We need our own steering servo for the big RC cars and camera rovers we rent out. Customers drive them into kerbs, hold full lock against a wall and leave them in the rain, and the servos are what dies first. I want a brushless digital position servo: 4.4 N·m at stall and 0.15 s for 60 degrees, both at 7.4 V, with 180 degrees of travel from 500 to 2,500 µs pulses. It runs on 6.0 to 8.4 V packs. It should hold 10 kg on a 10 mm arm all day in 40 °C air, survive two seconds of full stall, and take full stall on a 25 mm horn pointing any way. Free play at the output should stay under 1.5 degrees.

It has to fit the standard mount we already have: a 40.5 x 20.5 mm cut-out, screws on 49.5 x 10 mm, and the output 10 mm from the lead end of the body. Horns are the 25-tooth, 5.9 mm kind with an M3 screw, and the lead ends in a three-way JR plug. Keep it under 52 mm tall overall and under 110 g with its lead. Rain, splashes and dust must stay out; it won't be submerged. Our mechanics should be able to change worn gears with hand tools and without touching the electronics.

We'd build about 1,500 a year, and I'd like the build cost near 80 euros. We're a small precision maker with machining, gear cutting, grinding and rubber pressing in house. Casting, plastics moulding, sheet metal, sintering, heat treatment, circuit assembly and motor windings we can buy from firms we know, plus anything out of a catalogue.

## Design

**What the steering asks for**

Full stall on a 25 mm horn pushes the output sideways with 4.4 / 0.025 = 176 N, on top of the gear load. The lasting load is smaller: 10 kg on 10 mm is 0.98 N·m. So gears and bearings are sized by stall, and the motor's heat by about a quarter of it.

The mount fixes a body of about 40 x 20 mm. Only the height is free, up to 52 mm.

**A motor that uses the case as its cooler**

I take a bare 17 mm stator and bond it straight into the aluminium housing, which leaves a 1.5 mm side wall. A ready motor in its own can would put another wall and joint between winding and air, and cost stator diameter.

A winding for 3,000 rpm/V would turn the output at only 391°/s and need 60 / 391 + 0.006 = 0.159 s for 60°, run-up included. So it has fewer turns of thicker wire. At 3,300 rpm/V the motor gives 60 / (2π x 3,300) = 0.0029 N·m per amp. Winding and supply path are 0.89 Ω together, so stall at 7.4 V would draw 8.3 A. The board ends each pulse at 7.6 A, also on 8.4 V, which gives 0.022 N·m. With an assumed train efficiency of 0.62, the ratio must be at least 4.4 / (0.022 x 0.62) = 323.

**329:1 inside 20 mm of width**

Three stages would need about 6.9:1 each. At the 0.5 mm module that the last mesh needs, even a 7-tooth pinion would then want a wheel of 48 x 0.5 = 24 mm, wider than the case. Four spur stages fit: 7:51, 13:45, 12:46 and 10:34, together 329:1.

Laid out in a row, the centres add up to 3 x 8.7 + 11 = 37 mm. With the motor's radius at one end and the output gear's at the other, that is about 54 mm. So I fold the train onto three parallel axes. The first and third gears share a centre pin, and the second stands over the motor. This costs height, which we have.

The first wheel must reach the motor pinion under the second gear's bearing. That bearing sits on a boss with a 1.6 mm high window, and the wheel slides in sideways.

**Teeth sized by stall**

The last mesh carries 4.4 / 0.0085 / cos 25° = 571 N. It gets 0.5 mm module, a 25° pressure angle and a 5.1 mm face. I estimate its flank pressure at 2,340 MPa, against about 2,400 MPa for case-hardened steel at rest, so there is little in hand for a kerb strike.

All eight gears are case-hardened 16MnCr5, hobbed and not ground on the flanks afterwards. Flank grinding would eat into the cost target, and 1.5° of free play allows us to skip it. Each mesh has 0.05 mm of backlash to absorb hardening distortion, about 0.5° in all at the output.

Each pinion's teeth run on into its wheel and are ground down to a stub there. The tips centre the wheel and the flanks carry the torque. Hardening can move the broached hole by more than the 0.015 mm grip, so retaining compound backs it up. The motor pinion has no wheel of its own; it is bonded to the rotor shaft, on a flat.

The centre pin is a bought 2.5 x 19.8 mm needle roller, held at both ends. I estimate up to 900 MPa of bending in it at stall, which calls for bearing steel.

**Holding the output straight**

The output gear sits between two ball bearings 18 mm apart: a 7 x 14 x 3.5 mm above and a 5 x 13 x 4 mm below. The upper one's static rating is about 510 N. At 16 mm apart and with the horn pointing the worst way, it would take 571 x 7.65 / 16.05 + 176 x 22 / 16.05 = 513 N. So raised steps on the roof hold it 2 mm higher, and the spline rises with it, for 571 x 7.65 / 18.05 + 176 x 24 / 18.05 = 476 N. The lower one sees about 387 N, against 430 N.

There is no end stop. The controller keeps ±90°, so a kerb has no stop pin to shear.

A potentiometer would wear under constant steering. A magnet under the shaft and an angle chip on a small board do not touch. The magnet and its brass carrier pass through the lower bearing, so the output still lifts out.

**Three milled case pieces**

Moulds for three pieces, at a guessed 10,000 euros each, would add 20 euros a servo in the first year. Milling needs no moulds and gives accurate bearing seats. Steel would weigh too much: the cases and motor end plate are about 40 g in aluminium and would be 115 g in steel. So they are 6061-T6, anodised.

The shape follows the clamping. The middle case's gear-side seats and dowel holes are cut in one holding, and so are the top case's. Two dowels and the centre pin then line the two up. The walls beside the output gear and round the raised upper bearing are 1.0 mm.

**Keeping water out**

Nitrile gaskets 0.5 mm thick close both joints. A land and a lip stop the metal 0.4 mm apart, so the squeeze is always a fifth. O-rings seal the output and the eight case screws, and a moulded silicone grommet seals and grips the lead.

**Boards and lead**

The main board is screwed flat under the motor. A 3 mm silicone pad, squeezed to 2.4 mm, leads the transistors' heat into the bottom cover's floor. The sensor board plugs into it through a four-way header that stops 0.5 mm short, so each board rests on its own seat. The motor's three pins and the lead's three cores are soldered in. Bearings, motor set, screws, O-rings, magnets and plug are bought.

**Building and opening it**

The gear side goes together first, upright: lower bearing and dowels, first gear, centre pin, second gear, output, third gear, gasket, top case. The case is then turned over once for stator, rotor, end plate, boards and cover.

For service, four top screws free the top case. The third gear, the output and the second gear then lift out, because the inner rings are slip fits. A pressed centre pin would still hold the first gear, so its hole in the middle case is 0.01 mm wider than the pin. The pin draws out by hand, and the first gear slides from under the boss. The pin's foot also keys the stator, so it is waxed before the stator is glued in.

**Check against the brief**

- Stall torque: to be tested. 0.02199 x 328.7 x 0.62 = 4.48 N·m at 7.4 V leaves only 2 % for an error in the assumed efficiency.
- Speed: to be tested. The output turns at 431°/s unloaded, and I estimate 6 ms for the rotor to run up, so 60° takes 60 / 431 + 0.006 = 0.145 s. The 0.005 s in hand is less than the estimated run-up, so a sample must be timed.
- Travel: to be tested. Nothing blocks the output within ±90°, but the firmware that reads the pulses and keeps the range is still to be written.
- Supply: to be tested. The bridge's transistors are rated for 20 V or more, and the current cap also holds at 8.4 V; at 6.0 V the stall torque falls.
- 10 kg on 10 mm all day: to be tested. It needs about 1.66 A, or 1.66² x 0.81 = 2.2 W in the winding. I estimate that the sealed case sheds about 3 W.
- Two seconds of stall: to be tested. 7.6² x 0.81 = 47 W heats 4 g of copper by about 30 K a second, so the firmware is to cut back to a quarter of the limit, 1.9 A, after two seconds. The plug's contacts are meant for about 3 A, which is a second reason.
- Stall on a 25 mm horn: not shown yet. The upper bearing sees 476 N against 510 N at 4.4 N·m, but the real torque hangs on the assumed efficiency. A horn shorter than 22 mm at full torque overloads it and would need a larger bearing. Will any of your cars use one? On the 25 mm horn the bearing allows 4.4 x 510 / 476 = 4.7 N·m. The last mesh's flanks allow only 4.4 x (2,400 / 2,340)² = 4.6 N·m, as their pressure grows with the root of the load. So the real stall torque is to be measured on samples and the current limit set to stay below 4.6 N·m.
- Kerb strikes: not shown. At stall the last mesh's flanks have only about 3 % of pressure in hand, which is 5 % of torque. The load of a strike must be worked out, and the last mesh and upper bearing enlarged to bear it or a horn that gives way added.
- Free play: to be tested. I expect about 1° with bearing play.
- Mount: screw pattern and output position met, and the 40 x 20 mm body clears the cut-out by 0.25 mm a side. Passing the lead through is missed: the grommet's soft flange stands 1.4 mm out of the end and its sleeve 5 mm, but the frame leaves 40.5 - 40 = 0.5 mm, less than one 1.6 mm core. The lead must leave through the bottom cover's floor. I still have to work out the grommet's seat in that 1.2 mm floor, the bend of the cores below it, and solder pads on the main board's underside.
- Horn and plug: met, with a 25-tooth, 5.9 mm spline, an M3 thread and a three-way JR plug.
- Height: met, 47.9 mm over the spline. That leaves 4.1 mm under the floor, so the lead's grommet, which now stands 5 mm out, must be shorter and turn the lead sideways.
- Mass: met by estimate. The parts add up to about 93 g, and the wire adds a few grams, against 110 g.
- Rain and dust: to be tested.
- Gear changes: met for the first, second and third gears, since the centre pin draws out by hand. The wear of its slip fit in the middle case is to be tested. Not shown for the output: a new one brings a new magnet, so its neutral must be set again, and the firmware still needs a way to do that through the lead. Missed for the motor pinion, which sits behind the boards. May a worn motor pinion be replaced together with middle case, motor and boards?
- Cost: not costed. Unground flanks, milled cases without moulds and the bought motor set are meant to serve it, but machining times and suppliers' prices must be added up against 80 euros before release.

The model below still has the lead leaving at the end. Its new way out changes the case and holds up its release, and so do kerb strikes and the open questions on short horns and the motor pinion.

design.py (build123d, millimetres) builds the pieces and their assembly, and ends with product, the parts list, where each made piece names the folder of its shop programs. Its other words: bodies: what moves as one, the first standing still; joins: how the copies of a body hold; joints: a tree, each at 0 in the pose drawn; couples: gears, screws, belts and cables; cables: drawn only; order: each copy with the way it comes from, and how far; show: about six seconds of the product at work; stands: false if it is held, hung or bolted down; mounted: what a wall, door or bench holds; yearly: how many are made in a year; spec: the ratings, loads, sizes and flows of such a product; drives: what moves each axis; tools: tool points with their payload. Part 1 of 2:

FILE: design.py
"""Standard-size brushless position servo: 4.4 N m and 0.15 s for 60 degrees at 7.4 V.

The servo's own frame: X along the case toward the lead, Z along the output, Z = 0 on the middle case's rim.
Cases share that origin; round pieces stand on their own axis at their height over that rim.
"""

import math
from collections import namedtuple

from build123d import *


# ---- Case ----
LENGTH, WIDTH, CORNER_R = 40, 20, 1
MIDDLE_H = 18
JOINT_GAP, GASKET_T = 0.4, 0.5  # the gaskets are squeezed by a fifth
LIP_INSET, LIP_H, LIP_R, LIP_PLAY = 0.8, 1, 1.3, 0.03  # a lip below and a land above hold the gaskets and stop the squeeze
LIP_Z = -MIDDLE_H - LIP_H
SCREW_X, SCREW_Y, RECESS_R = 17.6, 7.6, 2.6
SCREW_AT = [(i * SCREW_X, j * SCREW_Y) for i in (1, -1) for j in (1, -1)]
M2, M2_CORE, M2_CLEAR, M2_PITCH = 2, 1.6, 2.2, 0.4
TOP_SCREW_L, BOTTOM_SCREW_L, BOARD_SCREW_L = 16, 10, 6  # all go in with thread locker
SCREW_SEAL_CORD, SCREW_SEAL_ROOM_D, SCREW_SEAL_ROOM_H = 0.5, 3.2, 0.4  # an O-ring under each case screw's head
TAP_PAST, DRILL_PAST = 0.8, 1.6  # thread and core hole beyond a screw's tip
DRILL_POINT = 140

# ---- Axes ----
OUTPUT_X = 10
Gear = namedtuple("Gear", "module teeth shift tip_d pressure_angle")
MOTOR_PINION, WHEEL_1 = Gear(0.3, 7, 0.6, 2.92, 20), Gear(0.3, 51, -0.6, 15.54, 20)
PINION_1, WHEEL_2 = Gear(0.3, 13, 0.5, 4.75, 20), Gear(0.3, 45, -0.5, 13.8, 20)
PINION_2, WHEEL_3 = Gear(0.3, 12, 0.5, 4.45, 20), Gear(0.3, 46, -0.5, 14.1, 20)
PINION_3, OUTPUT_GEAR = Gear(0.5, 10, 0.45, 6.35, 25), Gear(0.5, 34, -0.45, 17.55, 25)  # 25 degrees eases the most loaded flanks
BACKLASH = 0.025  # off each gear's teeth: 0.05 a mesh takes up what hardening moves, and is half a degree at the output
CENTRE_X = OUTPUT_X - OUTPUT_GEAR.module * (OUTPUT_GEAR.teeth + PINION_3.teeth) / 2
MOTOR_X = CENTRE_X - WHEEL_3.module * (WHEEL_3.teeth + PINION_2.teeth) / 2
STAGES = [(OUTPUT_GEAR, PINION_3), (WHEEL_3, PINION_2), (WHEEL_2, PINION_1), (WHEEL_1, MOTOR_PINION)]
RATIO = math.prod(wheel.teeth / pinion.teeth for wheel, pinion in STAGES)  # 329
TRAVEL = 90  # each way from neutral, kept by the controller: the output has no stop, so none can be sheared

# ---- Top case ----
EAR_SPAN, EAR_Z, EAR_T, EAR_R = 54.5, 4, 2.4, 0.7
EAR_HOLE_X, EAR_HOLE_Y, EAR_HOLE_D, EAR_MOUTH = 24.75, 5, 5, 2.4  # takes M3 screws with washers on the standard servo mount, 48 to 49.5 by 10
EAR_HOLE_AT = [(i * EAR_HOLE_X, j * EAR_HOLE_Y) for i in (1, -1) for j in (1, -1)]
ROOF_Z, BEVEL_H, BEVEL_ANGLE, TOP_SEAT_Z = 13, 1.6, 30, 11.6
SHIELD_Z, SHIELD_R, SHIELD_END_Y = 16, 8, 4.9  # the lower, tapered step on the roof
SPINE_Z, SPINE_R, SPINE_END_Y, SPINE_ROOT_Y, SPINE_BLEND = 17, 6.2, 3.2, 4.1, 7  # the upper, keyhole step
COLLAR_Z, COLLAR_D, SHAFT_HOLE_D = 17.5, 9.8, 6.4
STEP_END_X, STEP_EDGE, CROWN_X, CROWN_R = -18, 0.3, -9.5, 9.5  # both steps fall away over the motor
GEAR_ROOM_X, GEAR_ROOM_R, GEAR_ROOM_Z, BELL_ROOM_R = -7, 9, 9.8, 7.3
ROOF_POCKET_X, ROOF_POCKET_Y, ROOF_POCKET_W, ROOF_POCKET_Z = (-9, 0.5), 5.4, 4.8, 11.8  # each side of the rib that holds the bushes
SEAL_CORD, SEAL_ROOM_D, SEAL_ROOM_Z, JOURNAL_ROOM_D, JOURNAL_ROOM_Z = 0.6, 7.95, 16.3, 7.3, 16.8  # the cord is squeezed by a fifth

# ---- Middle case ----
SLOTS, SLOT_PITCH, SLOT_W, SLOT_DEPTH, SLOT_R = 5, 3, 1.5, 0.6, 2.2
SLOT_Z = [-MIDDLE_H / 2 + SLOT_PITCH * (k - (SLOTS - 1) / 2) for k in range(SLOTS)]
SLOT_END_X, SLOT_RUNOUT_R = -11, 6
SLOT_TURN_X = SLOT_END_X - math.sqrt(SLOT_RUNOUT_R**2 - (SLOT_RUNOUT_R - SLOT_DEPTH) ** 2)
PANEL_X0, PANEL_X1, PANEL_R = -3.9, 13.3, 2.2
PANEL_H = (SLOTS - 1) * SLOT_PITCH + SLOT_W
DECK_Z, WELL_R = -2.4, 8  # the floor of the well in which the first two wheels run
BOSS_FOOT_D, BOSS_FOOT_Z, BOSS_SHOULDER_D, BOSS_SHORT, WINDOW_H = 8, 0.4, 5, 0.2, 1.6  # gear 1 slides in under the bell's boss
PINION_WAY_D, PINION_WAY_Z, WINDING_ROOM_D, MOTOR_ROOM_Z = 3.3, -0.4, 13, -5
CARRIER_WAY_D, SENSOR_ROOM_Z = 6, -7.7
BAY_X0, BAY_X1, BAY_Y, BAY_R = 1.8, 18.2, 8.2, 2.1  # room for the electronics
SENSOR_ROOMS = [(BAY_X0, BAY_X1, 3.8), (BAY_X0, 7.7, BAY_Y), (12.3, BAY_X1, 7)]  # from, to and half width: they leave two posts for the sensor board
POST_WALL = 2  # from a corner screw's axis to the room inside

# ---- Bottom cover ----
BOTTOM_Z, BOTTOM_SEAT_Z, BOTTOM_EDGE = -26.2, -24.6, 0.3
COVER_WALL, COVER_LEDGE_Z, COVER_FLOOR_Z, COVER_POST = 1.4, -23, -25, 3.4

# ---- Fits ----
LIGHT_PRESS, FIRM_PRESS, SLIP, RUNNING_PLAY, GLUE_GAP, END_PLAY = 0.01, 0.03, 0.01, 0.03, 0.03, 0.1
TOOTH_GRIP, FLANK_PLAY, ROOT_PLAY = 0.015, 0.01, 0.05  # a wheel is centred and gripped by the ground tips of its pinion's stub; the flanks carry the torque
REAM_ROOM, LEAD_IN = 0.6, 0.2

# ---- Bearings, pins and bushes ----
Bearing = namedtuple("Bearing", "bore outside width seat relief journal")  # outside the relief, a seat's shoulder touches the outer ring only
UPPER_BEARING = Bearing(7, 14, 3.5, 14 - LIGHT_PRESS, 12, 7 - SLIP)  # open 687, static rating 510 N: 476 N on it when stalled on a 25 mm horn that points the worst way
LOWER_BEARING = Bearing(5, 13, 4, 13 - LIGHT_PRESS, 11, 5 - SLIP)  # 695ZZ, static rating 430 N: 387 N on it then
GEAR_BEARING = Bearing(4, 9, 2.5, 9 - LIGHT_PRESS, 7.8, 4 - 2 * SLIP)  # open 684 (ISO 618/4) in the bell, static rating 225 N: 160 N on it then
MOTOR_BEARING = Bearing(1.5, 5, 2, 5 + 2 * SLIP, 4, 1.5 - SLIP)  # 691X, bonded in its seat
UPPER_BEARING_Z, LOWER_BEARING_Z, BELL_BEARING_Z, RELIEF_H = 11.9, DECK_Z - LOWER_BEARING.width, 0.6, 0.3
PIN_D, PIN_L, PIN_Z = 2.5, 19.8, -7.2  # a DIN 5402 needle roller, slipped into the case, is the axle of gears 1 and 3; its foot keys the stator
JOURNAL_TOP_Z, JOURNAL_FILLET = PIN_Z + PIN_L, 0.2  # of the second pinion
RUNNING_BORE = PIN_D + RUNNING_PLAY  # as reamed; gears are honed back to it after hardening, and bushes sized once pressed in
BUSH_SEAT_D, BUSH_L, BUSH_FLANGE_D, BUSH_FLANGE_T = 4, 2.5, 5, 0.3
DOWEL_D, DOWEL_L, DOWEL_Z = 2, 6, -3.1  # with the pin, two m6 dowels locate the top case; they are tight in holes of their own size
DOWEL_AT = [(-14.6, j * 7.7) for j in (1, -1)]

# ---- Gears: lower and upper face of each, resting on its lower thrust face ----
THRUST_Z = GEAR_ROOM_Z - BUSH_FLANGE_T - END_PLAY
WHEEL_1_Z, WHEEL_2_Z, WHEEL_3_Z, OUTPUT_GEAR_Z = (-2.2, -1), (-0.8, 0.4), (6, 9.3), (0.7, 5.8)
MOTOR_PINION_Z, PINION_1_Z, PINION_2_Z = (DECK_Z, -0.7), (DECK_Z, 0.6), (3.4, THRUST_Z)
PINION_3_Z = (PINION_1_Z[1], THRUST_Z)
STUB_1_D, STUB_2_D, STUB_3_D = 4.1, 3.9, 5.3  # each pinion's teeth, ground down, key it in its wheel
BELL_D, BELL_ROOF_Z, BELL_HUB_D, BELL_TOP_Z = 10.6, 4.4, 6.6, 5.8

# ---- Output shaft and angle sensor ----
SPLINE_TEETH, SPLINE_D, SPLINE_ROOT_D = 25, 5.9, 5.3  # standard 25-tooth servo spline, with right-angled grooves
SPLINE_Z, GROOVE_END_Z, SHAFT_TOP_Z, SPLINE_EDGE = 16.6, 17.3, 21.7, 0.4
HORN_THREAD, HORN_CORE, HORN_THREAD_L, HORN_CORE_L, HORN_MOUTH_D = 3, 2.5, 6, 7.5, 3.4  # M3 for the horn screw
SHOULDER_D, SHOULDER_Z, SHAFT_NECK_D, NECK_FILLET = 7.5, UPPER_BEARING_Z - END_PLAY, 6, 0.5
STEM_D, STEM_L, HOLLOW_Z = 3, 3, 12  # the shaft is hollow from its foot to under the horn screw
WEB_HOLES, WEB_HOLE_D, WEB_HOLE_R = 8, 2.4, 5.1  # they lighten the output gear
CARRIER_D, MAGNET_Z, MAGNET_D, MAGNET_H = 3.7, -11.8, 3, 2  # both pass through the lower bearing, so the output lifts out

# ---- Motor ----
STATOR_D, STACK_Z, STACK_BORE, WINDING_BORE, WINDING_OVER, TERMINAL_RING_D = 17, (-16.8, -5.8), 12.4, 9.6, 0.6, 14
KEY_NOTCH_D, KEY_NOTCH_L = PIN_D + 2 * RUNNING_PLAY, 2.2  # clocks the stator to a quarter of a degree
ROTOR_D, ROTOR_BORE, ROTOR_Z, ROTOR_SHOULDER_D, ROTOR_TIP_D, ROTOR_FLAT_X = 9, 3, (-17.2, -5.6), 2.3, 1, 0.4
PHASE_R, PHASE_PIN_D, PHASE_ANGLES = 6.2, 0.8, (90, 0, -90)
PHASE_AT = [(PHASE_R * math.cos(math.radians(a)), PHASE_R * math.sin(math.radians(a))) for a in PHASE_ANGLES]
LATCH_R, LATCH_ANGLES, LATCH_SLOT_W = 5.2, (120, 180, 240), 4  # the main board's Hall latches see the rotor through a slot in the end plate
PLATE_TOP_Z, PLATE_BOTTOM_Z, PLATE_PLAY, LUG_R = -17.7, -20.4, 0.03, 2.1
KV, OHMS, VOLTS, DUTY = 3300, 0.81, 7.4, 0.25  # a quarter of the current limit may flow for good
EFFICIENCY = 0.62  # of four meshes and the plain bearings of gears 1 to 3
LEAD_OHMS, IDLE_AMPS = 0.08, 0.28  # of plug, lead, fuse, shunt and bridge; what the unloaded train draws
STALL_AMPS = VOLTS / (OHMS + LEAD_OHMS)  # 8.3
LIMIT_AMPS = 7.6  # where the main board's comparator ends each pulse, also on 8.4 V and in a reversal
STALL_TORQUE = 60 / (2 * math.pi * KV) * min(STALL_AMPS, LIMIT_AMPS) * RATIO * EFFICIENCY  # 4.48 N m
FREE_SPEED = KV * VOLTS * (1 - IDLE_AMPS / STALL_AMPS) / RATIO * 6  # 431 degrees a second
HORN_R = 10  # the arm to which a servo's kg cm refer

# ---- Boards ----
BOARD_T, BOARD_PLAY, BOARD_R = 1, 0.4, 1
HEADER_PITCH, HEADER_PIN, HEADER_HOLE_D, HEADER_W, HEADER_H, HEADER_PIN_L, PIN_PROUD = 1.27, 0.4, 0.65, 2.1, 1.5, 3, 0.6
SOCKET_H, SOCKET_FLOOR, SOCKET_WAY, SOCKET_MOUTH, SOCKET_HOLE_D = 3.4, 0.3, 0.5, 1.1, 0.7  # the funnels catch pins that stand 0.3 off
HEADER_GAP = 0.5  # header and socket stop short of each other, so each board lies flat on its own seat
MAIN_BOARD_Z = -21.7
SENSOR_BOARD_Z = MAIN_BOARD_Z + BOARD_T + SOCKET_H + HEADER_GAP + HEADER_H
MAIN_SCREW_AT = [(-0.6, j * 5.6) for j in (1, -1)]
LUG_AT = [(x - MOTOR_X, y) for x, y in MAIN_SCREW_AT]
SENSOR_SCREW_AT = [(0, j * 5.6) for j in (1, -1)]
SENSOR_HEADER_X, SENSOR_WAYS = -6, 4  # from the output's axis
LEAD_PAD_X, LEAD_PAD_PITCH, WIRE_HOLE_D, PHASE_HOLE_D = 13.2, 2.3, 1, 1.2
FET_SIDE, FET_H, FET_OFFSET, BRIDGE_Y = 3.3, 0.9, 3.3, 4.2
BRIDGE_AT = [(MOTOR_X + x, j * BRIDGE_Y) for (x, _), j in zip(PHASE_AT, (1, 0, -1))]
PAD_T, PAD_X0, PAD_X1, PAD_Y, PAD_TONGUE_X, PAD_TONGUE_Y = 3, -14.4, -4.6, 5.6, 1.5, 2

# ---- Grommet, lead and plug ----
GROMMET_Z, FLANGE_W, FLANGE_H, FLANGE_T, GROMMET_R = -17.5, 7, 3.7, 1.4, 0.5
SLEEVE_ROOT, SLEEVE_TIP, SLEEVE_L = (6.4, 3.2), (5.8, 2.6), 5
NECK_W, NECK_H, INNER_FLANGE_T = 6, 2.6, 0.8  # the notch in the case
NECK_OVER, CORE_GRIP, CORE_WEB = 0.2, 0.1, 0.6  # squeezed by a fifth, the neck seals the notch and grips the lead
CORE_D = 1.6
PLUG_L, PLUG_W, PLUG_T, PLUG_PITCH = 14.3, 7.8, 2.6, 2.54  # JR servo plug, for 0.64 square pins at 2.54
PLUG_NOSE_L, PLUG_GRIP_X, PLUG_STEP, PLUG_KEY = 3.5, 9, 0.12, 0.6
LATCH_WINDOW_X, LATCH_X, LATCH_W, LATCH_GAP = 5.3, (7, 10.3), 1.4, 0.25
CAVITY, CAVITY_X, PIN_WAY, CONTACT_T, CONTACT_L, CRIMP_X = 1.7, 0.8, 0.9, 0.2, 12.7, 7
PLUG_AT, PLUG_TURN, PLUG_TILT = (3.6, -34.7), -36, 56
PLUG_LIFT = (PLUG_W / 2 + PLUG_STEP) * math.sin(math.radians(PLUG_TILT)) + PLUG_T / 2 * math.cos(math.radians(PLUG_TILT))
PLUG_POSE = Pos(*PLUG_AT, PLUG_LIFT) * Rot(0, 0, PLUG_TURN) * Rot(PLUG_TILT, 0, 0)
COIL = [
    (-1, 59.5, -8.5, -140, -15), (2.5, 62, -6.5, -150, 50), (7, 63.5, -4.5, 0, 68), (12.5, 60.5, -4, -45, 62), (16, 54, -4, -70, 66),
    (15, 48, -4.5, -20, 55), (10, 44, -3, 0, 55), (4.5, 47, 1.5, 0, 50), (9.5, 50.5, 6, 0, 52), (15.5, 47, 2, 15, 48),
    (12, 41, -3, 15, 35), (6.5, 37, 1.5, 17, 25), (12.5, 40.5, 8.5, 15, 22), (20.5, 38, 2.5, 20, 22), (16, 32.5, -3.5, 20, 18),
    (9.5, 29, 2, 20, 12), (15.5, 31, 8.5, 15, 10), (22.5, 30.5, 2.5, 20, 10), (17.5, 27, -3.5, 18, 8), (12, 24, 2, 15, 5),
    (17.5, 25.5, 8, 12, 5), (23.5, 25, 2.5, 15, 5), (18.5, 21.5, -3.5, 15, 3), (13, 18.5, 2, 15, 0), (18.5, 19, 8, 5, 0),
    (24, 18.5, 2.5, 8, 0), (19, 15.5, -3.5, 10, 0), (13.5, 13.5, 1.5, 12, 0), (19.5, 11, 8, 0, -3), (26.5, 10, 2, -3, 0),
    (20.5, 8, -3.5, 0, 0), (13.5, 4.5, 2.5, 0, 0), (19, 1, 9.5, -5, 0), (25.5, -0.5, 5, -8, 0), (21, 0, 0, 0, 0),
]

LEAN = math.atan2((EAR_SPAN - LENGTH) / 2, EAR_Z - BOTTOM_Z - BOTTOM_EDGE)
POSE = Pos(0, 0, EAR_SPAN / 2 * math.cos(LEAN) - EAR_Z * math.sin(LEAN)) * Rot(0, math.degrees(LEAN) - 90, 0)
UP = (Align.CENTER, Align.CENTER, Align.MIN)


# ---- Features and outlines ----
def level(z):
    return Plane.XY.offset(z)


def prism(outline, z0, z1, mode=Mode.ADD):
    """An outline extruded between two heights."""
    return extrude(level(min(z0, z1)) * outline, amount=abs(z1 - z0), dir=(0, 0, 1), mode=mode)


def rounds(d, places=((0, 0),)):
    with BuildSketch() as sketch:
        with Locations(*places):
            Circle(d / 2)
    return sketch.sketch


def drilled(d, mouth, end):
    """The room that a pointed drill leaves along Z; end is where its full diameter stops."""
    tip = end + math.copysign(d / 2 / math.tan(math.radians(DRILL_POINT / 2)), end - mouth)
    with BuildPart() as hole:
        revolve(half_section([(0, mouth), (d, mouth), (d, end), (0, tip)]), Axis.Z)
    return hole.part


def tapped(mouth, tip):
    """A blind M2 hole for a screw that ends at tip."""
    way = math.copysign(1, tip - mouth)
    with BuildPart() as hole:
        add(drilled(M2_CORE, mouth, tip + way * DRILL_PAST))
        prism(rounds(M2), mouth, tip + way * TAP_PAST)
    return hole.part


def lead_in(d, mouth, way, size=LEAD_IN):
    """The cone that eases the mouth of a bore; way is 1 if the bore runs up from there, -1 if down."""
    with BuildPart() as cone:
        revolve(half_section([(0, mouth), (d + 2 * size, mouth), (d, mouth + way * size), (0, mouth + way * size)]), Axis.Z)
    return cone.part


def reamed(d, mouth, end, edge=LEAD_IN):
    """A blind hole with a lead-in, and room under what is pressed in as far as end."""
    way = math.copysign(1, end - mouth)
    with BuildPart() as hole:
        prism(rounds(d), mouth, end + way * REAM_ROOM)
        add(lead_in(d, mouth, way, edge))
    return hole.part


def half_section(points):
    """A section to revolve, from (diameter, height) points."""
    with BuildSketch(Plane.XZ) as sketch:
        with BuildLine():
            Polyline([(d / 2, z) for d, z in points], close=True)
        make_face()
    return sketch.sketch


def case_outline(inset=0, radius=CORNER_R):
    with BuildSketch() as sketch:
        RectangleRounded(LENGTH - 2 * inset, WIDTH - 2 * inset, radius)
    return sketch.sketch


def stadium(x0, x1, radius, y=0):
    with BuildSketch() as sketch:
        with Locations(((x0 + x1) / 2, y)):
            SlotCenterToCenter(x1 - x0, 2 * radius)
    return sketch.sketch


def room_outline(x0, x1, y, post, radius):
    """A room whose corners are cut off so that they stay post away from the case screws."""
    with BuildSketch() as sketch:
        with Locations(((x0 + x1) / 2, 0)):
            Rectangle(x1 - x0, 2 * y)
        cut = x1 + y - (SCREW_X + SCREW_Y - post * math.sqrt(2))
        if cut > 0:
            chamfer([v for v in sketch.vertices() if abs(v.X) > x1 - 1], cut)
        fillet(sketch.vertices(), radius)
    return sketch.sketch


def recess_outline():
    """The four corner recesses for screw heads, open to both faces."""
    with BuildSketch() as sketch:
        with Locations(*[(x + math.copysign(RECESS_R, x), y + math.copysign(RECESS_R, y)) for x, y in SCREW_AT]):
            RectangleRounded(4 * RECESS_R, 4 * RECESS_R, RECESS_R)
    return sketch.sketch


def ear_outline():
    with BuildSketch() as sketch:
        RectangleRounded(EAR_SPAN, WIDTH, EAR_R)
    return sketch.sketch


def shield_outline():
    run = OUTPUT_X - STEP_END_X
    angle = math.asin(SHIELD_R / math.hypot(run, SHIELD_END_Y)) - math.atan2(SHIELD_END_Y, run)
    x, y = OUTPUT_X - SHIELD_R * math.sin(angle), SHIELD_R * math.cos(angle)
    with BuildSketch() as sketch:
        with BuildLine():
            Polyline((x, y), (STEP_END_X, SHIELD_END_Y), (STEP_END_X, -SHIELD_END_Y), (x, -y))
            ThreePointArc((x, -y), (OUTPUT_X + SHIELD_R, 0), (x, y))
        make_face()
    return sketch.sketch


def spine_outline():
    with BuildSketch() as sketch:
        Polygon((STEP_END_X, -SPINE_END_Y), (OUTPUT_X, -SPINE_ROOT_Y), (OUTPUT_X, SPINE_ROOT_Y), (STEP_END_X, SPINE_END_Y), align=None)
        with Locations((OUTPUT_X, 0)):
            Circle(SPINE_R)
        fillet([v for v in sketch.vertices() if 0 < v.X < OUTPUT_X], SPINE_BLEND)
    return sketch.sketch


def raised_step(outline, z0, z1):
    with BuildPart() as step:
        prism(outline, z0, z1)
        chamfer(step.edges().group_by(Axis.Z)[-1], STEP_EDGE)
    return step.part


def cable_notch_outline():
    with BuildSketch() as sketch:
        with Locations((LENGTH / 2, 0)):
            Rectangle(2 * (LENGTH / 2 - BAY_X1 + 1), NECK_W)
    return sketch.sketch


def slot_outline():
    """One cooling slot: round the lead's end into the side panels, and round the motor's end."""
    with BuildSketch() as sketch:
        with Locations((PANEL_X1 - PANEL_R, 0)):
            Rectangle(LENGTH, 2 * WIDTH, align=(Align.MIN, Align.CENTER))
        with Locations((SLOT_TURN_X, 0)):
            Rectangle(LENGTH, 2 * WIDTH, align=(Align.MAX, Align.CENTER))
        add(case_outline(SLOT_DEPTH, SLOT_R), mode=Mode.SUBTRACT)
        with Locations(*[(SLOT_TURN_X, j * (WIDTH / 2 - SLOT_DEPTH + SLOT_RUNOUT_R)) for j in (1, -1)]):
            Circle(SLOT_RUNOUT_R)
    return sketch.sketch


def panel_outline():
    """The side panel in X and Z."""
    with BuildSketch() as sketch:
        with Locations(((PANEL_X0 + PANEL_X1) / 2, -MIDDLE_H / 2)):
            Rectangle(PANEL_X1 - PANEL_X0, PANEL_H)
        fillet(sketch.vertices().group_by(Axis.X)[0], PANEL_R)
    return sketch.sketch


def gear_room_outline(x0, radius):
    """From x0 to the output, with a bulge for the bell wheel."""
    with BuildSketch() as sketch:
        add(stadium(x0, OUTPUT_X, radius))
        add(rounds(2 * BELL_ROOM_R, [(MOTOR_X, 0)]))
    return sketch.sketch


def root_d(gear):
    return gear.module * (gear.teeth - 2.5 + 2 * gear.shift)


def tooth_outline(gear, flank_play=0, root_play=0):
    """Involute teeth with round roots, the first on +X."""
    m, z, pressure = gear.module, gear.teeth, math.radians(gear.pressure_angle)
    base = m * z / 2 * math.cos(pressure)
    root, foot, tip = root_d(gear) / 2 + root_play, root_d(gear) / 2 + 0.45 * m, gear.tip_d / 2

    def polar(r, angle):
        return r * math.cos(angle), r * math.sin(angle)

    def flank(r, tooth, side):
        roll = math.acos(min(base / r, 1))
        half = (math.pi / 2 + 2 * gear.shift * math.tan(pressure) - (BACKLASH - flank_play) / m) / z + math.tan(pressure) - pressure - math.tan(roll) + roll
        return polar(r, 2 * math.pi * tooth / z + side * half)

    edges = []
    for k in range(z):
        edges += [Edge.make_three_point_arc(*(flank(r, k, side) for r in (foot, (foot + tip) / 2, tip))) for side in (-1, 1)]
        edges.append(Edge.make_three_point_arc(flank(tip, k, -1), polar(tip, 2 * math.pi * k / z), flank(tip, k, 1)))
        edges.append(Edge.make_three_point_arc(flank(foot, k, 1), polar(root, 2 * math.pi * (k + 0.5) / z), flank(foot, k + 1, -1)))
    return Face(Wire(edges))


def toothed_hole_outline(pinion, stub_d):
    with BuildSketch() as sketch:
        add(tooth_outline(pinion, FLANK_PLAY, ROOT_PLAY))
        Circle((stub_d - TOOTH_GRIP) / 2, mode=Mode.INTERSECT)
    return sketch.sketch


def row(x, ways, pitch=HEADER_PITCH):
    return [(x, pitch * (k - (ways - 1) / 2)) for k in range(ways)]


# ---- Case pieces ----
def make_top_case():
    seat_top, bush_at = UPPER_BEARING_Z + UPPER_BEARING.width, [(CENTRE_X, 0), (MOTOR_X, 0)]
    with BuildPart() as case:
        prism(case_outline(), JOINT_GAP, ROOF_Z - BEVEL_H)
        extrude(level(ROOF_Z - BEVEL_H) * case_outline(), amount=BEVEL_H, taper=BEVEL_ANGLE)
        prism(ear_outline(), EAR_Z, EAR_Z + EAR_T)
        prism(rounds(EAR_HOLE_D, EAR_HOLE_AT), EAR_Z, EAR_Z + EAR_T, Mode.SUBTRACT)
        with Locations(*[(x + math.copysign(EAR_HOLE_D / 2, x), y, EAR_Z) for x, y in EAR_HOLE_AT]):
            Box(EAR_HOLE_D, EAR_MOUTH, EAR_T, align=UP, mode=Mode.SUBTRACT)
        # three steps on the roof, and the crown that runs them out
        add(raised_step(shield_outline(), ROOF_Z, SHIELD_Z))
        add(raised_step(spine_outline(), SHIELD_Z, SPINE_Z))
        add(raised_step(rounds(COLLAR_D, [(OUTPUT_X, 0)]), SPINE_Z, COLLAR_Z))
        with BuildSketch(Plane.XZ):
            with Locations((CROWN_X, ROOF_Z)):
                Rectangle(LENGTH, CROWN_R, align=(Align.MAX, Align.MIN))
            with Locations((CROWN_X, SPINE_Z - CROWN_R)):
                Circle(CROWN_R, mode=Mode.SUBTRACT)
        extrude(amount=WIDTH, both=True, mode=Mode.SUBTRACT)
        prism(recess_outline(), TOP_SEAT_Z, COLLAR_Z, Mode.SUBTRACT)
        prism(rounds(M2_CLEAR, SCREW_AT), 0, TOP_SEAT_Z, Mode.SUBTRACT)
        # rooms for the gears and seals, seats and dowel holes
        prism(rounds(SCREW_SEAL_ROOM_D, SCREW_AT), TOP_SEAT_Z - SCREW_SEAL_ROOM_H, TOP_SEAT_Z, Mode.SUBTRACT)
        prism(gear_room_outline(GEAR_ROOM_X, GEAR_ROOM_R), 0, GEAR_ROOM_Z, Mode.SUBTRACT)
        for side in (1, -1):
            prism(stadium(*ROOF_POCKET_X, ROOF_POCKET_W / 2, side * ROOF_POCKET_Y), GEAR_ROOM_Z, ROOF_POCKET_Z, Mode.SUBTRACT)
        for d, z in ((UPPER_BEARING.seat, seat_top), (UPPER_BEARING.relief, seat_top + RELIEF_H / 3),
                     (SEAL_ROOM_D, SEAL_ROOM_Z), (JOURNAL_ROOM_D, JOURNAL_ROOM_Z), (SHAFT_HOLE_D, COLLAR_Z)):
            prism(rounds(d, [(OUTPUT_X, 0)]), GEAR_ROOM_Z, z, Mode.SUBTRACT)
        with Locations((OUTPUT_X, 0)):
            add(lead_in(UPPER_BEARING.seat, GEAR_ROOM_Z, 1, STEP_EDGE), mode=Mode.SUBTRACT)
        with Locations(*bush_at):
            add(reamed(BUSH_SEAT_D, GEAR_ROOM_Z, GEAR_ROOM_Z + BUSH_L), mode=Mode.SUBTRACT)
        with Locations(*DOWEL_AT):
            add(reamed(DOWEL_D + SLIP, JOINT_GAP, DOWEL_Z + DOWEL_L + LEAD_IN), mode=Mode.SUBTRACT)
    return case.part


def bell_boss():
    """Carries the bell's bearing over the motor pinion."""
    top, d = BELL_BEARING_Z + GEAR_BEARING.width - BOSS_SHORT, GEAR_BEARING.journal
    with BuildPart() as boss:
        revolve(half_section([(0, DECK_Z), (BOSS_FOOT_D, DECK_Z), (BOSS_FOOT_D, BOSS_FOOT_Z), (BOSS_SHOULDER_D, BOSS_FOOT_Z), (BOSS_SHOULDER_D, BELL_BEARING_Z),
                              (d, BELL_BEARING_Z), (d, top - STEP_EDGE), (d - 2 * STEP_EDGE, top), (0, top)]), Axis.Z)
    return boss.part


def lip_and_land():
    with BuildPart() as core:
        prism(case_outline(LIP_INSET + LIP_PLAY, LIP_R), LIP_Z, JOINT_GAP)
        chamfer(core.edges().group_by(Axis.Z)[0], LEAD_IN)
    return core.part


def make_middle_case():
    sensor_ledge = SENSOR_BOARD_Z + BOARD_T
    with BuildPart() as case:
        prism(case_outline(), -MIDDLE_H, 0)
        for z in SLOT_Z:
            prism(slot_outline(), z - SLOT_W / 2, z + SLOT_W / 2, Mode.SUBTRACT)
        for side in (1, -1):
            extrude(Plane.XZ.offset(side * WIDTH / 2) * panel_outline(), amount=SLOT_DEPTH, both=True, mode=Mode.SUBTRACT)
        # lip and land, the well with its boss, and the window for gear 1
        add(lip_and_land())
        prism(gear_room_outline(CENTRE_X, WELL_R), DECK_Z, JOINT_GAP, Mode.SUBTRACT)
        with Locations((MOTOR_X, 0)):
            add(bell_boss())
        prism(rounds(2 * WELL_R, [(CENTRE_X, 0)]), DECK_Z, DECK_Z + WINDOW_H, Mode.SUBTRACT)
        # seats of the lower bearing, the pin and the dowels
        for d, z in ((LOWER_BEARING.seat, LOWER_BEARING_Z), (LOWER_BEARING.relief, LOWER_BEARING_Z - RELIEF_H), (CARRIER_WAY_D, SENSOR_ROOM_Z)):
            prism(rounds(d, [(OUTPUT_X, 0)]), z, DECK_Z, Mode.SUBTRACT)
        with Locations((OUTPUT_X, 0)):
            add(lead_in(LOWER_BEARING.seat, DECK_Z, -1, STEP_EDGE), mode=Mode.SUBTRACT)
        with Locations((CENTRE_X, 0)):
            add(reamed(PIN_D + SLIP, DECK_Z, PIN_Z + REAM_ROOM, LEAD_IN / 2), mode=Mode.SUBTRACT)  # the pin stands on the hole's floor
        with Locations(*DOWEL_AT):
            add(reamed(DOWEL_D, JOINT_GAP, DOWEL_Z), mode=Mode.SUBTRACT)
        # motor bore and the bay for the electronics
        for d, z in ((STATOR_D, STACK_Z[1]), (WINDING_ROOM_D, MOTOR_ROOM_Z), (MOTOR_BEARING.seat, MOTOR_ROOM_Z + MOTOR_BEARING.width), (PINION_WAY_D, PINION_WAY_Z)):
            prism(rounds(d, [(MOTOR_X, 0)]), LIP_Z, z, Mode.SUBTRACT)
        with Locations((MOTOR_X, 0)):
            add(lead_in(STATOR_D, LIP_Z, 1), mode=Mode.SUBTRACT)
            add(lead_in(MOTOR_BEARING.seat, MOTOR_ROOM_Z, 1), mode=Mode.SUBTRACT)
        prism(room_outline(BAY_X0, BAY_X1, BAY_Y, POST_WALL, BAY_R), LIP_Z, sensor_ledge, Mode.SUBTRACT)
        for room in SENSOR_ROOMS:
            prism(room_outline(*room, POST_WALL, BAY_R), sensor_ledge, SENSOR_ROOM_Z, Mode.SUBTRACT)
        prism(cable_notch_outline(), LIP_Z, GROMMET_Z + NECK_H / 2, Mode.SUBTRACT)
        with Locations(*SCREW_AT):
            add(tapped(JOINT_GAP, TOP_SEAT_Z - TOP_SCREW_L), mode=Mode.SUBTRACT)
            add(tapped(LIP_Z, BOTTOM_SEAT_Z + BOTTOM_SCREW_L), mode=Mode.SUBTRACT)
        with Locations(*MAIN_SCREW_AT):
            add(tapped(LIP_Z, MAIN_BOARD_Z + BOARD_SCREW_L), mode=Mode.SUBTRACT)
        with Locations(*[(OUTPUT_X + x, y) for x, y in SENSOR_SCREW_AT]):
            add(tapped(sensor_ledge, SENSOR_BOARD_Z + BOARD_SCREW_L), mode=Mode.SUBTRACT)
    return case.part


def cover_room(post, inset=0, radius=BAY_R):
    x, y = LENGTH / 2 - COVER_WALL - inset, WIDTH / 2 - COVER_WALL - inset
    return room_outline(-x, x, y, post + inset, radius)


def make_bottom_cover():
    rim = -MIDDLE_H - JOINT_GAP
    with BuildPart() as cover:
        prism(case_outline(), BOTTOM_Z, rim)
        chamfer(cover.edges().group_by(Axis.Z)[0], BOTTOM_EDGE)
        prism(recess_outline(), BOTTOM_Z, BOTTOM_SEAT_Z, Mode.SUBTRACT)
        # rebate, room for the board, notch, screw holes and the rooms for their seals
        prism(case_outline(LIP_INSET, LIP_R), LIP_Z, rim, Mode.SUBTRACT)
        prism(cover_room(POST_WALL), COVER_LEDGE_Z, rim, Mode.SUBTRACT)
        prism(cover_room(COVER_POST), COVER_FLOOR_Z, rim, Mode.SUBTRACT)
        prism(cable_notch_outline(), GROMMET_Z - NECK_H / 2, rim, Mode.SUBTRACT)
        prism(rounds(M2_CLEAR, SCREW_AT), BOTTOM_Z, rim, Mode.SUBTRACT)
        prism(rounds(SCREW_SEAL_ROOM_D, SCREW_AT), BOTTOM_SEAT_Z, BOTTOM_SEAT_Z + SCREW_SEAL_ROOM_H, Mode.SUBTRACT)
    return cover.part


def gasket_outline(notched):
    with BuildSketch() as sketch:
        add(case_outline())
        add(case_outline(LIP_INSET, LIP_R), mode=Mode.SUBTRACT)
        if notched:
            add(cable_notch_outline(), mode=Mode.SUBTRACT)
    return sketch.sketch


def make_top_gasket():
    with BuildPart() as gasket:
        prism(gasket_outline(False), 0, GASKET_T)
    return gasket.part


def make_bottom_gasket():
    with BuildPart() as gasket:
        prism(gasket_outline(True), 0, GASKET_T)
    return gasket.part


def grommet_bore(x0, x1):
    """The way for the flat lead follows its three cores."""
    with BuildPart() as bore:
        with BuildSketch(Plane.YZ.offset(x0)):
            Rectangle(2 * CORE_D, CORE_WEB)
            with GridLocations(CORE_D, 0, 3, 1):
                Circle((CORE_D - CORE_GRIP) / 2)
        extrude(amount=x1 - x0)
    return bore.part


def make_grommet():
    """Along X, with X = 0 on the case's end face."""
    wall = LENGTH / 2 - BAY_X1
    with BuildPart() as grommet:
        for x, thickness in ((0, FLANGE_T), (-wall - INNER_FLANGE_T, INNER_FLANGE_T)):
            with BuildSketch(Plane.YZ.offset(x)):
                RectangleRounded(FLANGE_W, FLANGE_H, GROMMET_R)
            extrude(amount=thickness)
        fillet(grommet.faces().sort_by(Axis.X)[-1].edges(), STEP_EDGE - 0.1)
        Box(wall, NECK_W + NECK_OVER, NECK_H + NECK_OVER, align=(Align.MAX, Align.CENTER, Align.CENTER))
        for x, size in ((FLANGE_T, SLEEVE_ROOT), (SLEEVE_L, SLEEVE_TIP)):
            with BuildSketch(Plane.YZ.offset(x)):
                RectangleRounded(*size, GROMMET_R)
        loft()
        add(grommet_bore(-wall - INNER_FLANGE_T, SLEEVE_L), mode=Mode.SUBTRACT)
    return grommet.part


# ---- Gear train ----
def spline_groove():
    """One groove on +X, with the cutter's cone as its run-out."""
    root, reach = SPLINE_ROOT_D / 2, SPLINE_EDGE
    with BuildPart() as groove:
        with BuildSketch(level(GROOVE_END_Z)):
            Polygon((root, 0), (root + reach, -reach), (root + reach, reach), align=None)
        extrude(amount=SHAFT_TOP_Z - SPLINE_Z)
        revolve(level(GROOVE_END_Z) * Face(Wire.make_polygon([(root, 0), (root + reach, 0), (root + reach, -reach)])), Axis((0, 0, GROOVE_END_Z), (1, 0, 0)), 180)
    return groove.part


def make_output_shaft():
    (gear_foot, gear_top), upper, lower, foot = OUTPUT_GEAR_Z, UPPER_BEARING.journal, LOWER_BEARING.journal, LOWER_BEARING_Z
    with BuildPart() as shaft:
        prism(rounds(SPLINE_D), SPLINE_Z, SHAFT_TOP_Z)
        chamfer(shaft.edges().sort_by(Axis.Z)[-1], SPLINE_EDGE)
        with PolarLocations(0, SPLINE_TEETH):
            add(spline_groove(), mode=Mode.SUBTRACT)
        # the gear between its two journals, and the hollow that takes the magnet carrier
        revolve(half_section([(0, foot), (lower - 2 * STEP_EDGE, foot), (lower, foot + STEP_EDGE), (lower, DECK_Z), (SHAFT_NECK_D, DECK_Z), (SHAFT_NECK_D, gear_foot),
                              (SHOULDER_D, gear_foot), (SHOULDER_D, SHOULDER_Z), (upper, SHOULDER_Z), (upper, SPLINE_Z - STEP_EDGE), (upper - 2 * STEP_EDGE, SPLINE_Z), (0, SPLINE_Z)]), Axis.Z)
        prism(tooth_outline(OUTPUT_GEAR), gear_foot, gear_top)
        fillet([e for e in shaft.edges().filter_by(GeomType.CIRCLE) if math.isclose(e.radius, SHAFT_NECK_D / 2) and math.isclose(e.arc_center.Z, gear_foot)], NECK_FILLET)
        prism(rounds(WEB_HOLE_D, PolarLocations(WEB_HOLE_R, WEB_HOLES).local_locations), gear_foot, gear_top, Mode.SUBTRACT)
        add(drilled(STEM_D, foot, HOLLOW_Z), mode=Mode.SUBTRACT)
        add(lead_in(STEM_D, foot, 1), mode=Mode.SUBTRACT)
        # thread for the horn screw
        add(drilled(HORN_CORE, SHAFT_TOP_Z, SHAFT_TOP_Z - HORN_CORE_L), mode=Mode.SUBTRACT)
        with Locations(level(SHAFT_TOP_Z)):
            CounterSinkHole(HORN_THREAD / 2, HORN_MOUTH_D / 2, HORN_THREAD_L, 90)
    return shaft.part


def toothed_hole(pinion, stub_d, mouth, end):
    """The hole for a pinion's stub, countersunk so that the teeth find each other."""
    with BuildPart() as hole:
        prism(toothed_hole_outline(pinion, stub_d), mouth, end)
        add(lead_in(root_d(pinion), mouth, math.copysign(1, end - mouth), (stub_d + LEAD_IN - root_d(pinion)) / 2))
    return hole.part


def make_wheel_1():
    with BuildPart() as wheel:
        prism(tooth_outline(WHEEL_1), *WHEEL_1_Z)
        add(toothed_hole(PINION_1, STUB_1_D, WHEEL_1_Z[1], WHEEL_1_Z[0]), mode=Mode.SUBTRACT)
    return wheel.part


def make_bell_wheel():
    (foot, rim_top), seat, shoulder = WHEEL_2_Z, GEAR_BEARING.seat, BELL_BEARING_Z + GEAR_BEARING.width
    with BuildPart() as bell:
        prism(rounds(BELL_D), rim_top, BELL_ROOF_Z)
        chamfer(bell.edges().sort_by(Axis.Z)[-1], SPLINE_EDGE)
        prism(rounds(BELL_HUB_D), BELL_ROOF_Z, BELL_TOP_Z)
        prism(tooth_outline(WHEEL_2), foot, rim_top)
        prism(rounds(seat), foot, shoulder, Mode.SUBTRACT)
        prism(rounds(GEAR_BEARING.relief), shoulder, shoulder + RELIEF_H, Mode.SUBTRACT)
        add(lead_in(seat, foot, 1), mode=Mode.SUBTRACT)
        add(toothed_hole(PINION_2, STUB_2_D, BELL_TOP_Z, shoulder), mode=Mode.SUBTRACT)
    return bell.part


def make_wheel_3():
    with BuildPart() as wheel:
        prism(tooth_outline(WHEEL_3), *WHEEL_3_Z)
        add(toothed_hole(PINION_3, STUB_3_D, *WHEEL_3_Z), mode=Mode.SUBTRACT)
    return wheel.part


def pinion_blank(gear, stub_d, stub_end, shoulder, end):
    """(diameter, height) from the stub's end on. Both ends run down to the root circle: they lead the teeth in, and leave plain thrust faces."""
    way, face = math.copysign(1, end - stub_end), root_d(gear) - ROOT_PLAY
    return [(face, stub_end), (stub_d, stub_end + way * (stub_d - face) / 2), (stub_d, shoulder), (gear.tip_d, shoulder), (gear.tip_d, end - way * LEAD_IN), (face, end)]


BLANK_1 = pinion_blank(PINION_1, STUB_1_D, PINION_1_Z[0], WHEEL_1_Z[1], PINION_1_Z[1])
BLANK_2 = pinion_blank(PINION_2, STUB_2_D, PINION_2_Z[0], BELL_TOP_Z, PINION_2_Z[1])
BLANK_3 = pinion_blank(PINION_3, STUB_3_D, PINION_3_Z[1], WHEEL_3_Z[0], PINION_3_Z[0])


def toothed_blank(gear, blank):
    start, end = blank[0][1], blank[-1][1]
    with BuildPart() as pinion:
        revolve(half_section([(0, start), *blank, (0, end)]), Axis.Z)
        prism(tooth_outline(gear), start, end, Mode.INTERSECT)
    return pinion.part


def make_pinion_1():
    with BuildPart() as pinion:
        add(toothed_blank(PINION_1, BLANK_1))
        prism(rounds(RUNNING_BORE), *PINION_1_Z, Mode.SUBTRACT)
    return pinion.part


def make_pinion_2():
    with BuildPart() as pinion:
        add(toothed_blank(PINION_2, BLANK_2))
        prism(rounds(PIN_D), THRUST_Z, JOURNAL_TOP_Z)
        root, end = [e for e in pinion.edges().filter_by(GeomType.CIRCLE).sort_by(Axis.Z) if math.isclose(e.radius, PIN_D / 2)]
        fillet(root, JOURNAL_FILLET)
        chamfer(end, LEAD_IN)
    return pinion.part


def make_pinion_3():
    with BuildPart() as pinion:
        add(toothed_blank(PINION_3, BLANK_3))
        prism(rounds(RUNNING_BORE), *PINION_3_Z, Mode.SUBTRACT)
    return pinion.part


def motor_pinion_bore():
    with BuildSketch() as sketch:
        Circle((ROTOR_TIP_D + GLUE_GAP) / 2)
        split(bisect_by=Plane.YZ.offset(ROTOR_FLAT_X + GLUE_GAP / 2), keep=Keep.BOTTOM)
    return sketch.sketch


def make_motor_pinion():
    (foot, top), tip = MOTOR_PINION_Z, MOTOR_PINION.tip_d
    with BuildPart() as pinion:
        add(toothed_blank(MOTOR_PINION, [(tip, foot), (tip, top - STEP_EDGE), (tip - 2 * STEP_EDGE, top)]))
        prism(motor_pinion_bore(), foot, top, Mode.SUBTRACT)
    return pinion.part


def make_bush():
    d = BUSH_SEAT_D + FIRM_PRESS
    with BuildPart() as bush:
        revolve(half_section([(RUNNING_BORE + 2 * LEAD_IN, -BUSH_FLANGE_T), (BUSH_FLANGE_D, -BUSH_FLANGE_T), (BUSH_FLANGE_D, 0), (d, 0), (d, BUSH_L - LEAD_IN),
                              (d - 2 * LEAD_IN, BUSH_L), (RUNNING_BORE, BUSH_L), (RUNNING_BORE, LEAD_IN - BUSH_FLANGE_T)]), Axis.Z)
    return bush.part


def make_magnet_carrier():
    d, pocket, shoulder, top = STEM_D - GLUE_GAP, MAGNET_D + GLUE_GAP, LOWER_BEARING_Z, LOWER_BEARING_Z + STEM_L
    with BuildPart() as carrier:
        revolve(half_section([(0, MAGNET_Z + MAGNET_H), (pocket, MAGNET_Z + MAGNET_H), (pocket, MAGNET_Z), (CARRIER_D, MAGNET_Z), (CARRIER_D, shoulder),
                              (d, shoulder), (d, top - STEP_EDGE), (d - 2 * STEP_EDGE, top), (0, top)]), Axis.Z)
    return carrier.part


# ---- Motor ----
def make_rotor_shaft():
    d, body, step, tip = MOTOR_BEARING.journal, ROTOR_BORE - GLUE_GAP, ROTOR_SHOULDER_D, ROTOR_TIP_D
    foot, shoulder, (stop, top) = PLATE_TOP_Z - MOTOR_BEARING.width, PLATE_TOP_Z + END_PLAY, MOTOR_PINION_Z
    with BuildPart() as shaft:
        revolve(half_section([(0, foot), (d - 2 * LEAD_IN, foot), (d, foot + LEAD_IN), (d, shoulder), (step, shoulder), (step, ROTOR_Z[0]), (body, ROTOR_Z[0]),
                              (body, ROTOR_Z[1]), (step, ROTOR_Z[1]), (step, MOTOR_ROOM_Z), (d, MOTOR_ROOM_Z), (d, stop), (tip, stop),
                              (tip, top - LEAD_IN), (tip - 2 * LEAD_IN, top), (0, top)]), Axis.Z)
        with Locations((ROTOR_FLAT_X, 0, stop)):  # the flat drives the pinion
            Box(d, d, top - stop, align=(Align.MIN, Align.CENTER, Align.MIN), mode=Mode.SUBTRACT)
    return shaft.part


def make_rotor_magnet():
    with BuildPart() as magnet:
        prism(rounds(ROTOR_D), *ROTOR_Z)
        prism(rounds(ROTOR_BORE), *ROTOR_Z, Mode.SUBTRACT)
    return magnet.part


def make_stator_stack():
    with BuildPart() as stack:
        prism(rounds(STATOR_D - GLUE_GAP), *STACK_Z)
        prism(rounds(STACK_BORE), *STACK_Z, Mode.SUBTRACT)
        prism(rounds(KEY_NOTCH_D, [(CENTRE_X - MOTOR_X, 0)]), STACK_Z[1] - KEY_NOTCH_L, STACK_Z[1], Mode.SUBTRACT)
    return stack.part


def make_stator_winding():
    """The slotless winding with its terminal ring and three phase pins."""
    foot = STACK_Z[0] - WINDING_OVER
    with BuildPart() as winding:
        prism(rounds(STACK_BORE), foot, STACK_Z[1] + WINDING_OVER)
        prism(rounds(TERMINAL_RING_D), foot, STACK_Z[0])
        prism(rounds(WINDING_BORE), foot, 0, Mode.SUBTRACT)
        prism(rounds(PHASE_PIN_D, PHASE_AT), MAIN_BOARD_Z - PIN_PROUD, foot)
    return winding.part


def lug_outline():
    """The end plate's disc with the two lugs that lie on the case."""
    (x, y), r = LUG_AT[0], (STATOR_D - PLATE_PLAY) / 2
    with BuildSketch() as sketch:
        with Locations(((x + LUG_R) / 2, 0)):
            RectangleRounded(x + LUG_R, 2 * (y + LUG_R), LUG_R)
        Circle(r)
        fillet([v for v in sketch.vertices() if abs(math.hypot(v.X, v.Y) - r) < 0.01], 2 * LUG_R)
    return sketch.sketch


def plate_windows_outline():
    """A half ring for the Hall latches and two phase pins, and a hole for the third pin and the thermistor."""
    with BuildSketch() as sketch:
        SlotArc(CenterArc((0, 0), LATCH_R, PHASE_ANGLES[0], PHASE_ANGLES[0] - PHASE_ANGLES[-1], mode=Mode.PRIVATE), LATCH_SLOT_W)
        add(rounds(LATCH_SLOT_W, [(LATCH_R, 0)]))
    return sketch.sketch


def make_end_plate():
    foot = MAIN_BOARD_Z + BOARD_T
    with BuildPart() as plate:
        prism(rounds(STATOR_D - PLATE_PLAY), LIP_Z, PLATE_TOP_Z)
        chamfer(plate.edges().sort_by(Axis.Z)[-1], STEP_EDGE)
        prism(lug_outline(), PLATE_BOTTOM_Z, LIP_Z)
        prism(rounds(2 * LUG_R, LUG_AT), foot, PLATE_BOTTOM_Z)
        prism(plate_windows_outline(), foot, PLATE_TOP_Z, Mode.SUBTRACT)
        prism(rounds(MOTOR_BEARING.seat), PLATE_TOP_Z - MOTOR_BEARING.width, PLATE_TOP_Z, Mode.SUBTRACT)
        add(lead_in(MOTOR_BEARING.seat, PLATE_TOP_Z, -1), mode=Mode.SUBTRACT)
        for d, places in ((MOTOR_BEARING.relief, [(0, 0)]), (M2_CLEAR, LUG_AT)):
            prism(rounds(d, places), foot, PLATE_TOP_Z, Mode.SUBTRACT)
    return plate.part


# ---- Boards ----
def main_board_outline():
    return cover_room(POST_WALL, BOARD_PLAY, BOARD_R)


def sensor_board_outline():
    with BuildSketch() as sketch:
        with Locations((-OUTPUT_X, 0)):
            add(room_outline(BAY_X0 + BOARD_PLAY, BAY_X1 - BOARD_PLAY, BAY_Y - BOARD_PLAY / 2, POST_WALL + BOARD_PLAY, BAY_R))
    return sketch.sketch


def make_main_board():
    with BuildPart() as board:
        prism(main_board_outline(), 0, BOARD_T)
        for d, places in ((M2_CLEAR, MAIN_SCREW_AT), (PHASE_HOLE_D, [(MOTOR_X + x, y) for x, y in PHASE_AT]),
                          (WIRE_HOLE_D, row(LEAD_PAD_X, 3, LEAD_PAD_PITCH)), (SOCKET_HOLE_D, row(OUTPUT_X + SENSOR_HEADER_X, SENSOR_WAYS))):
            prism(rounds(d, places), 0, BOARD_T, Mode.SUBTRACT)
    return board.part


def make_sensor_board():
    with BuildPart() as board:
        prism(sensor_board_outline(), 0, BOARD_T)
        for d, places in ((M2_CLEAR, SENSOR_SCREW_AT), (HEADER_HOLE_D, row(SENSOR_HEADER_X, SENSOR_WAYS))):
            prism(rounds(d, places), 0, BOARD_T, Mode.SUBTRACT)
    return board.part


def thermal_pad_outline():
    with BuildSketch() as sketch:
        for x1, y in ((PAD_X1, PAD_Y), (PAD_TONGUE_X, PAD_TONGUE_Y)):
            with Locations((PAD_X0, 0)):
                Rectangle(x1 - PAD_X0, 2 * y, align=(Align.MIN, Align.CENTER))
        fillet(sketch.vertices(), BOARD_R)
    return sketch.sketch


def make_thermal_pad():
    with BuildPart() as pad:
        prism(thermal_pad_outline(), 0, PAD_T)
    return pad.part

# ---- Bought parts ----
def make_sensor_header():
    insulator_z = SENSOR_BOARD_Z - HEADER_H
    with BuildPart() as header:
        with Locations(*[(x, y, insulator_z - HEADER_PIN_L) for x, y in row(0, SENSOR_WAYS)]):
            Box(HEADER_PIN, HEADER_PIN, HEADER_PIN_L + HEADER_H + BOARD_T + PIN_PROUD, align=UP)
        with Locations((0, 0, insulator_z)):
            Box(HEADER_W, SENSOR_WAYS * HEADER_PITCH, HEADER_H, align=UP)
    return header.part


def make_sensor_socket():
    foot, ways = MAIN_BOARD_Z + BOARD_T, row(0, SENSOR_WAYS)
    with BuildPart() as socket:
        with Locations((0, 0, foot)):
            Box(HEADER_W, SENSOR_WAYS * HEADER_PITCH + HEADER_PIN, SOCKET_H, align=UP)
        with Locations(*[(x, y, MAIN_BOARD_Z - PIN_PROUD) for x, y in ways]):
            Box(HEADER_PIN, HEADER_PIN, BOARD_T + PIN_PROUD, align=UP)
        prism(rounds(SOCKET_WAY * math.sqrt(2), ways), foot + SOCKET_FLOOR, foot + SOCKET_H, Mode.SUBTRACT)
        with Locations(*ways):
            add(lead_in(SOCKET_WAY, foot + SOCKET_H, -1, (SOCKET_MOUTH - SOCKET_WAY) / 2), mode=Mode.SUBTRACT)
    return socket.part


def make_pin(d, length):
    """A needle roller or an ISO 2338 dowel."""
    with BuildPart() as pin:
        prism(rounds(d), 0, length)
        chamfer(pin.edges().filter_by(GeomType.CIRCLE), LEAD_IN)
    return pin.part


def make_transistor():
    with BuildPart() as transistor:
        Box(FET_SIDE, FET_SIDE, FET_H, align=UP)
    return transistor.part


def make_bearing_ring(bearing, outer):
    split, edge, gap = bearing.bore + 0.3 * (bearing.outside - bearing.bore), 0.1, 0.1
    with BuildPart() as ring:
        prism(rounds(bearing.outside if outer else split), 0, bearing.width)
        prism(rounds(split + gap if outer else bearing.bore), 0, bearing.width, Mode.SUBTRACT)
        by_size = ring.edges().filter_by(GeomType.CIRCLE).sort_by(SortBy.RADIUS)
        chamfer(by_size[2:] if outer else by_size[:2], edge)
    return ring.part


def make_screw(length):
    """ISO 7045 M2 pan head with a cross recess."""
    head_d, rim_h, head_h, crown_d, cross_l, cross_w, cross_depth = 4, 0.65, 1.6, 2.2, 2.1, 0.5, 1.1
    with BuildPart() as screw:
        with BuildSketch(Plane.XZ):
            with BuildLine():
                Polyline((crown_d / 2, head_h), (0, head_h), (0, -length), (M2_CORE / 2, -length), (M2 / 2, LEAD_IN - length), (M2 / 2, 0), (head_d / 2, 0), (head_d / 2, rim_h))
                TangentArc((head_d / 2, rim_h), (crown_d / 2, head_h), tangent=(-0.2, 1))
            make_face()
        revolve(axis=Axis.Z)
        for plane in (Plane.XZ, Plane.YZ):
            with BuildSketch(plane):
                Polygon((-cross_l / 2, head_h), (-cross_w / 2, head_h - cross_depth), (cross_w / 2, head_h - cross_depth), (cross_l / 2, head_h), align=None)
            extrude(amount=cross_w / 2, both=True, mode=Mode.SUBTRACT)
    return screw.part


def make_o_ring(bore, cord):
    with BuildPart() as ring:
        Torus((bore + cord) / 2, cord / 2)
    return ring.part


def make_plug_housing():
    """Nose at X = 0, latches toward +Z."""
    along, ways = (Align.MIN, Align.CENTER, Align.CENTER), [y for _, y in row(0, 3, PLUG_PITCH)]
    with BuildPart() as plug:
        Box(PLUG_L, PLUG_W, PLUG_T, align=along)
        chamfer(plug.edges().filter_by(Axis.X).group_by(Axis.Z)[0], PLUG_KEY)  # the keyed corners
        with Locations((PLUG_GRIP_X, 0)):
            Box(PLUG_L - PLUG_GRIP_X, PLUG_W + 2 * PLUG_STEP, PLUG_T, align=along)
        fillet([e for e in plug.edges().filter_by(Axis.Z) if not 1 < e.center().X < PLUG_L - 1], LEAD_IN)
        with Locations((0, 0, PLUG_T / 2)):
            Box(PLUG_NOSE_L, PLUG_L, 2 * PLUG_STEP, align=along, mode=Mode.SUBTRACT)
        with Locations(*[(0, y) for y in ways]):
            Box(PLUG_L, PIN_WAY, PIN_WAY, align=along, mode=Mode.SUBTRACT)
        with Locations(*[(CAVITY_X, y) for y in ways]):
            Box(PLUG_L, CAVITY, CAVITY, align=along, mode=Mode.SUBTRACT)
        # a window over each contact, with the latch finger standing in it
        with BuildSketch():
            with Locations(*[(LATCH_WINDOW_X, y) for y in ways]):
                Rectangle(LATCH_X[1] - LATCH_WINDOW_X, LATCH_W + 2 * LATCH_GAP, align=along[:2])
            with Locations(*[(LATCH_X[0], y) for y in ways]):
                Rectangle(LATCH_X[1] - LATCH_X[0], LATCH_W, align=along[:2], mode=Mode.SUBTRACT)
        extrude(amount=PLUG_T, mode=Mode.SUBTRACT)
    return plug.part


def make_plug_contact():
    """A square socket, an open channel behind it and the crimp barrel."""
    along, inside = (Align.MIN, Align.CENTER, Align.CENTER), CAVITY - 2 * CONTACT_T
    with BuildPart() as contact:
        with Locations((CAVITY_X, 0)):
            Box(CONTACT_L, CAVITY, CAVITY, align=along)
            Box(CONTACT_L, inside, inside, align=along, mode=Mode.SUBTRACT)
        with Locations((CRIMP_X, 0, CAVITY / 2)):
            Box(LATCH_X[1] - CRIMP_X, CAVITY, CAVITY, align=along, mode=Mode.SUBTRACT)
    return contact.part


def make_sensor_magnet():
    with BuildPart() as magnet:
        prism(rounds(MAGNET_D), 0, MAGNET_H)
        chamfer(magnet.edges().filter_by(GeomType.CIRCLE), LEAD_IN)
    return magnet.part


# ---- Placing ----
def place(x=0, y=0, z=0, flip=False):
    return POSE * Pos(x, y, z) * Rot(180 * flip, 0, 0)


def point(x, y, z):
    return [round(v, 4) for v in place(x, y, z).position]


def way(x, y, z):
    return [round(v, 6) for v in (place(x, y, z).position - POSE.position).normalized()]


def mesh_turns():
    """How far gears 3, 2 and 1 and the rotor are turned, so that each pinion's gaps meet its wheel's teeth."""
    turns = [0]
    for (wheel, pinion), toward in zip(STAGES, (180, 180, 0, 180)):
        turns.append((toward + 180 + (wheel.teeth * (toward - turns[-1]) - 180) / pinion.teeth) % (360 / pinion.teeth))
    return turns[1:]


def lead_core(k):
    """One core from its pad through the grommet and the coil into its contact: k is -1 brown, 0 red, 1 orange."""
    plug, mouth = Plane(PLUG_POSE), LENGTH / 2 + SLEEVE_L
    run = [(point(LEAD_PAD_X, k * LEAD_PAD_PITCH, MAIN_BOARD_Z + BOARD_T), way(0.45, 0, 1))]
    run += [(point(x, k * CORE_D, GROMMET_Z), way(1, 0, droop)) for x, droop in ((BAY_X1, 0), (mouth, -0.3))]
    spots = []
    for *middle, lean, tip in COIL:
        lean, tip = math.radians(lean), math.radians(tip)
        across = Vector(math.sin(lean) * math.cos(tip), -math.cos(lean) * math.cos(tip), math.sin(tip))
        spots.append(plug.from_local_coords(Vector(middle) + across * k * CORE_D))
    entry = plug.from_local_coords((PLUG_L, -k * PLUG_PITCH, 0))
    chain = [Vector(run[-1][0]), *spots, entry]
    run += [(at, ((at - before).normalized() + (after - at).normalized()).normalized()) for before, at, after in zip(chain, spots, chain[2:])]
    run += [(entry, -plug.x_dir), (plug.from_local_coords((LATCH_X[1], -k * PLUG_PITCH, 0)), -plug.x_dir)]
    return [["case", [round(v, 3) for v in at], [round(v, 4) for v in toward]] for at, toward in run]


if __name__ == "__main__":
    motor_outer, motor_inner = make_bearing_ring(MOTOR_BEARING, True), make_bearing_ring(MOTOR_BEARING, False)
    motor_places = [place(MOTOR_X, 0, MOTOR_ROOM_Z), place(MOTOR_X, 0, PLATE_TOP_Z - MOTOR_BEARING.width)]
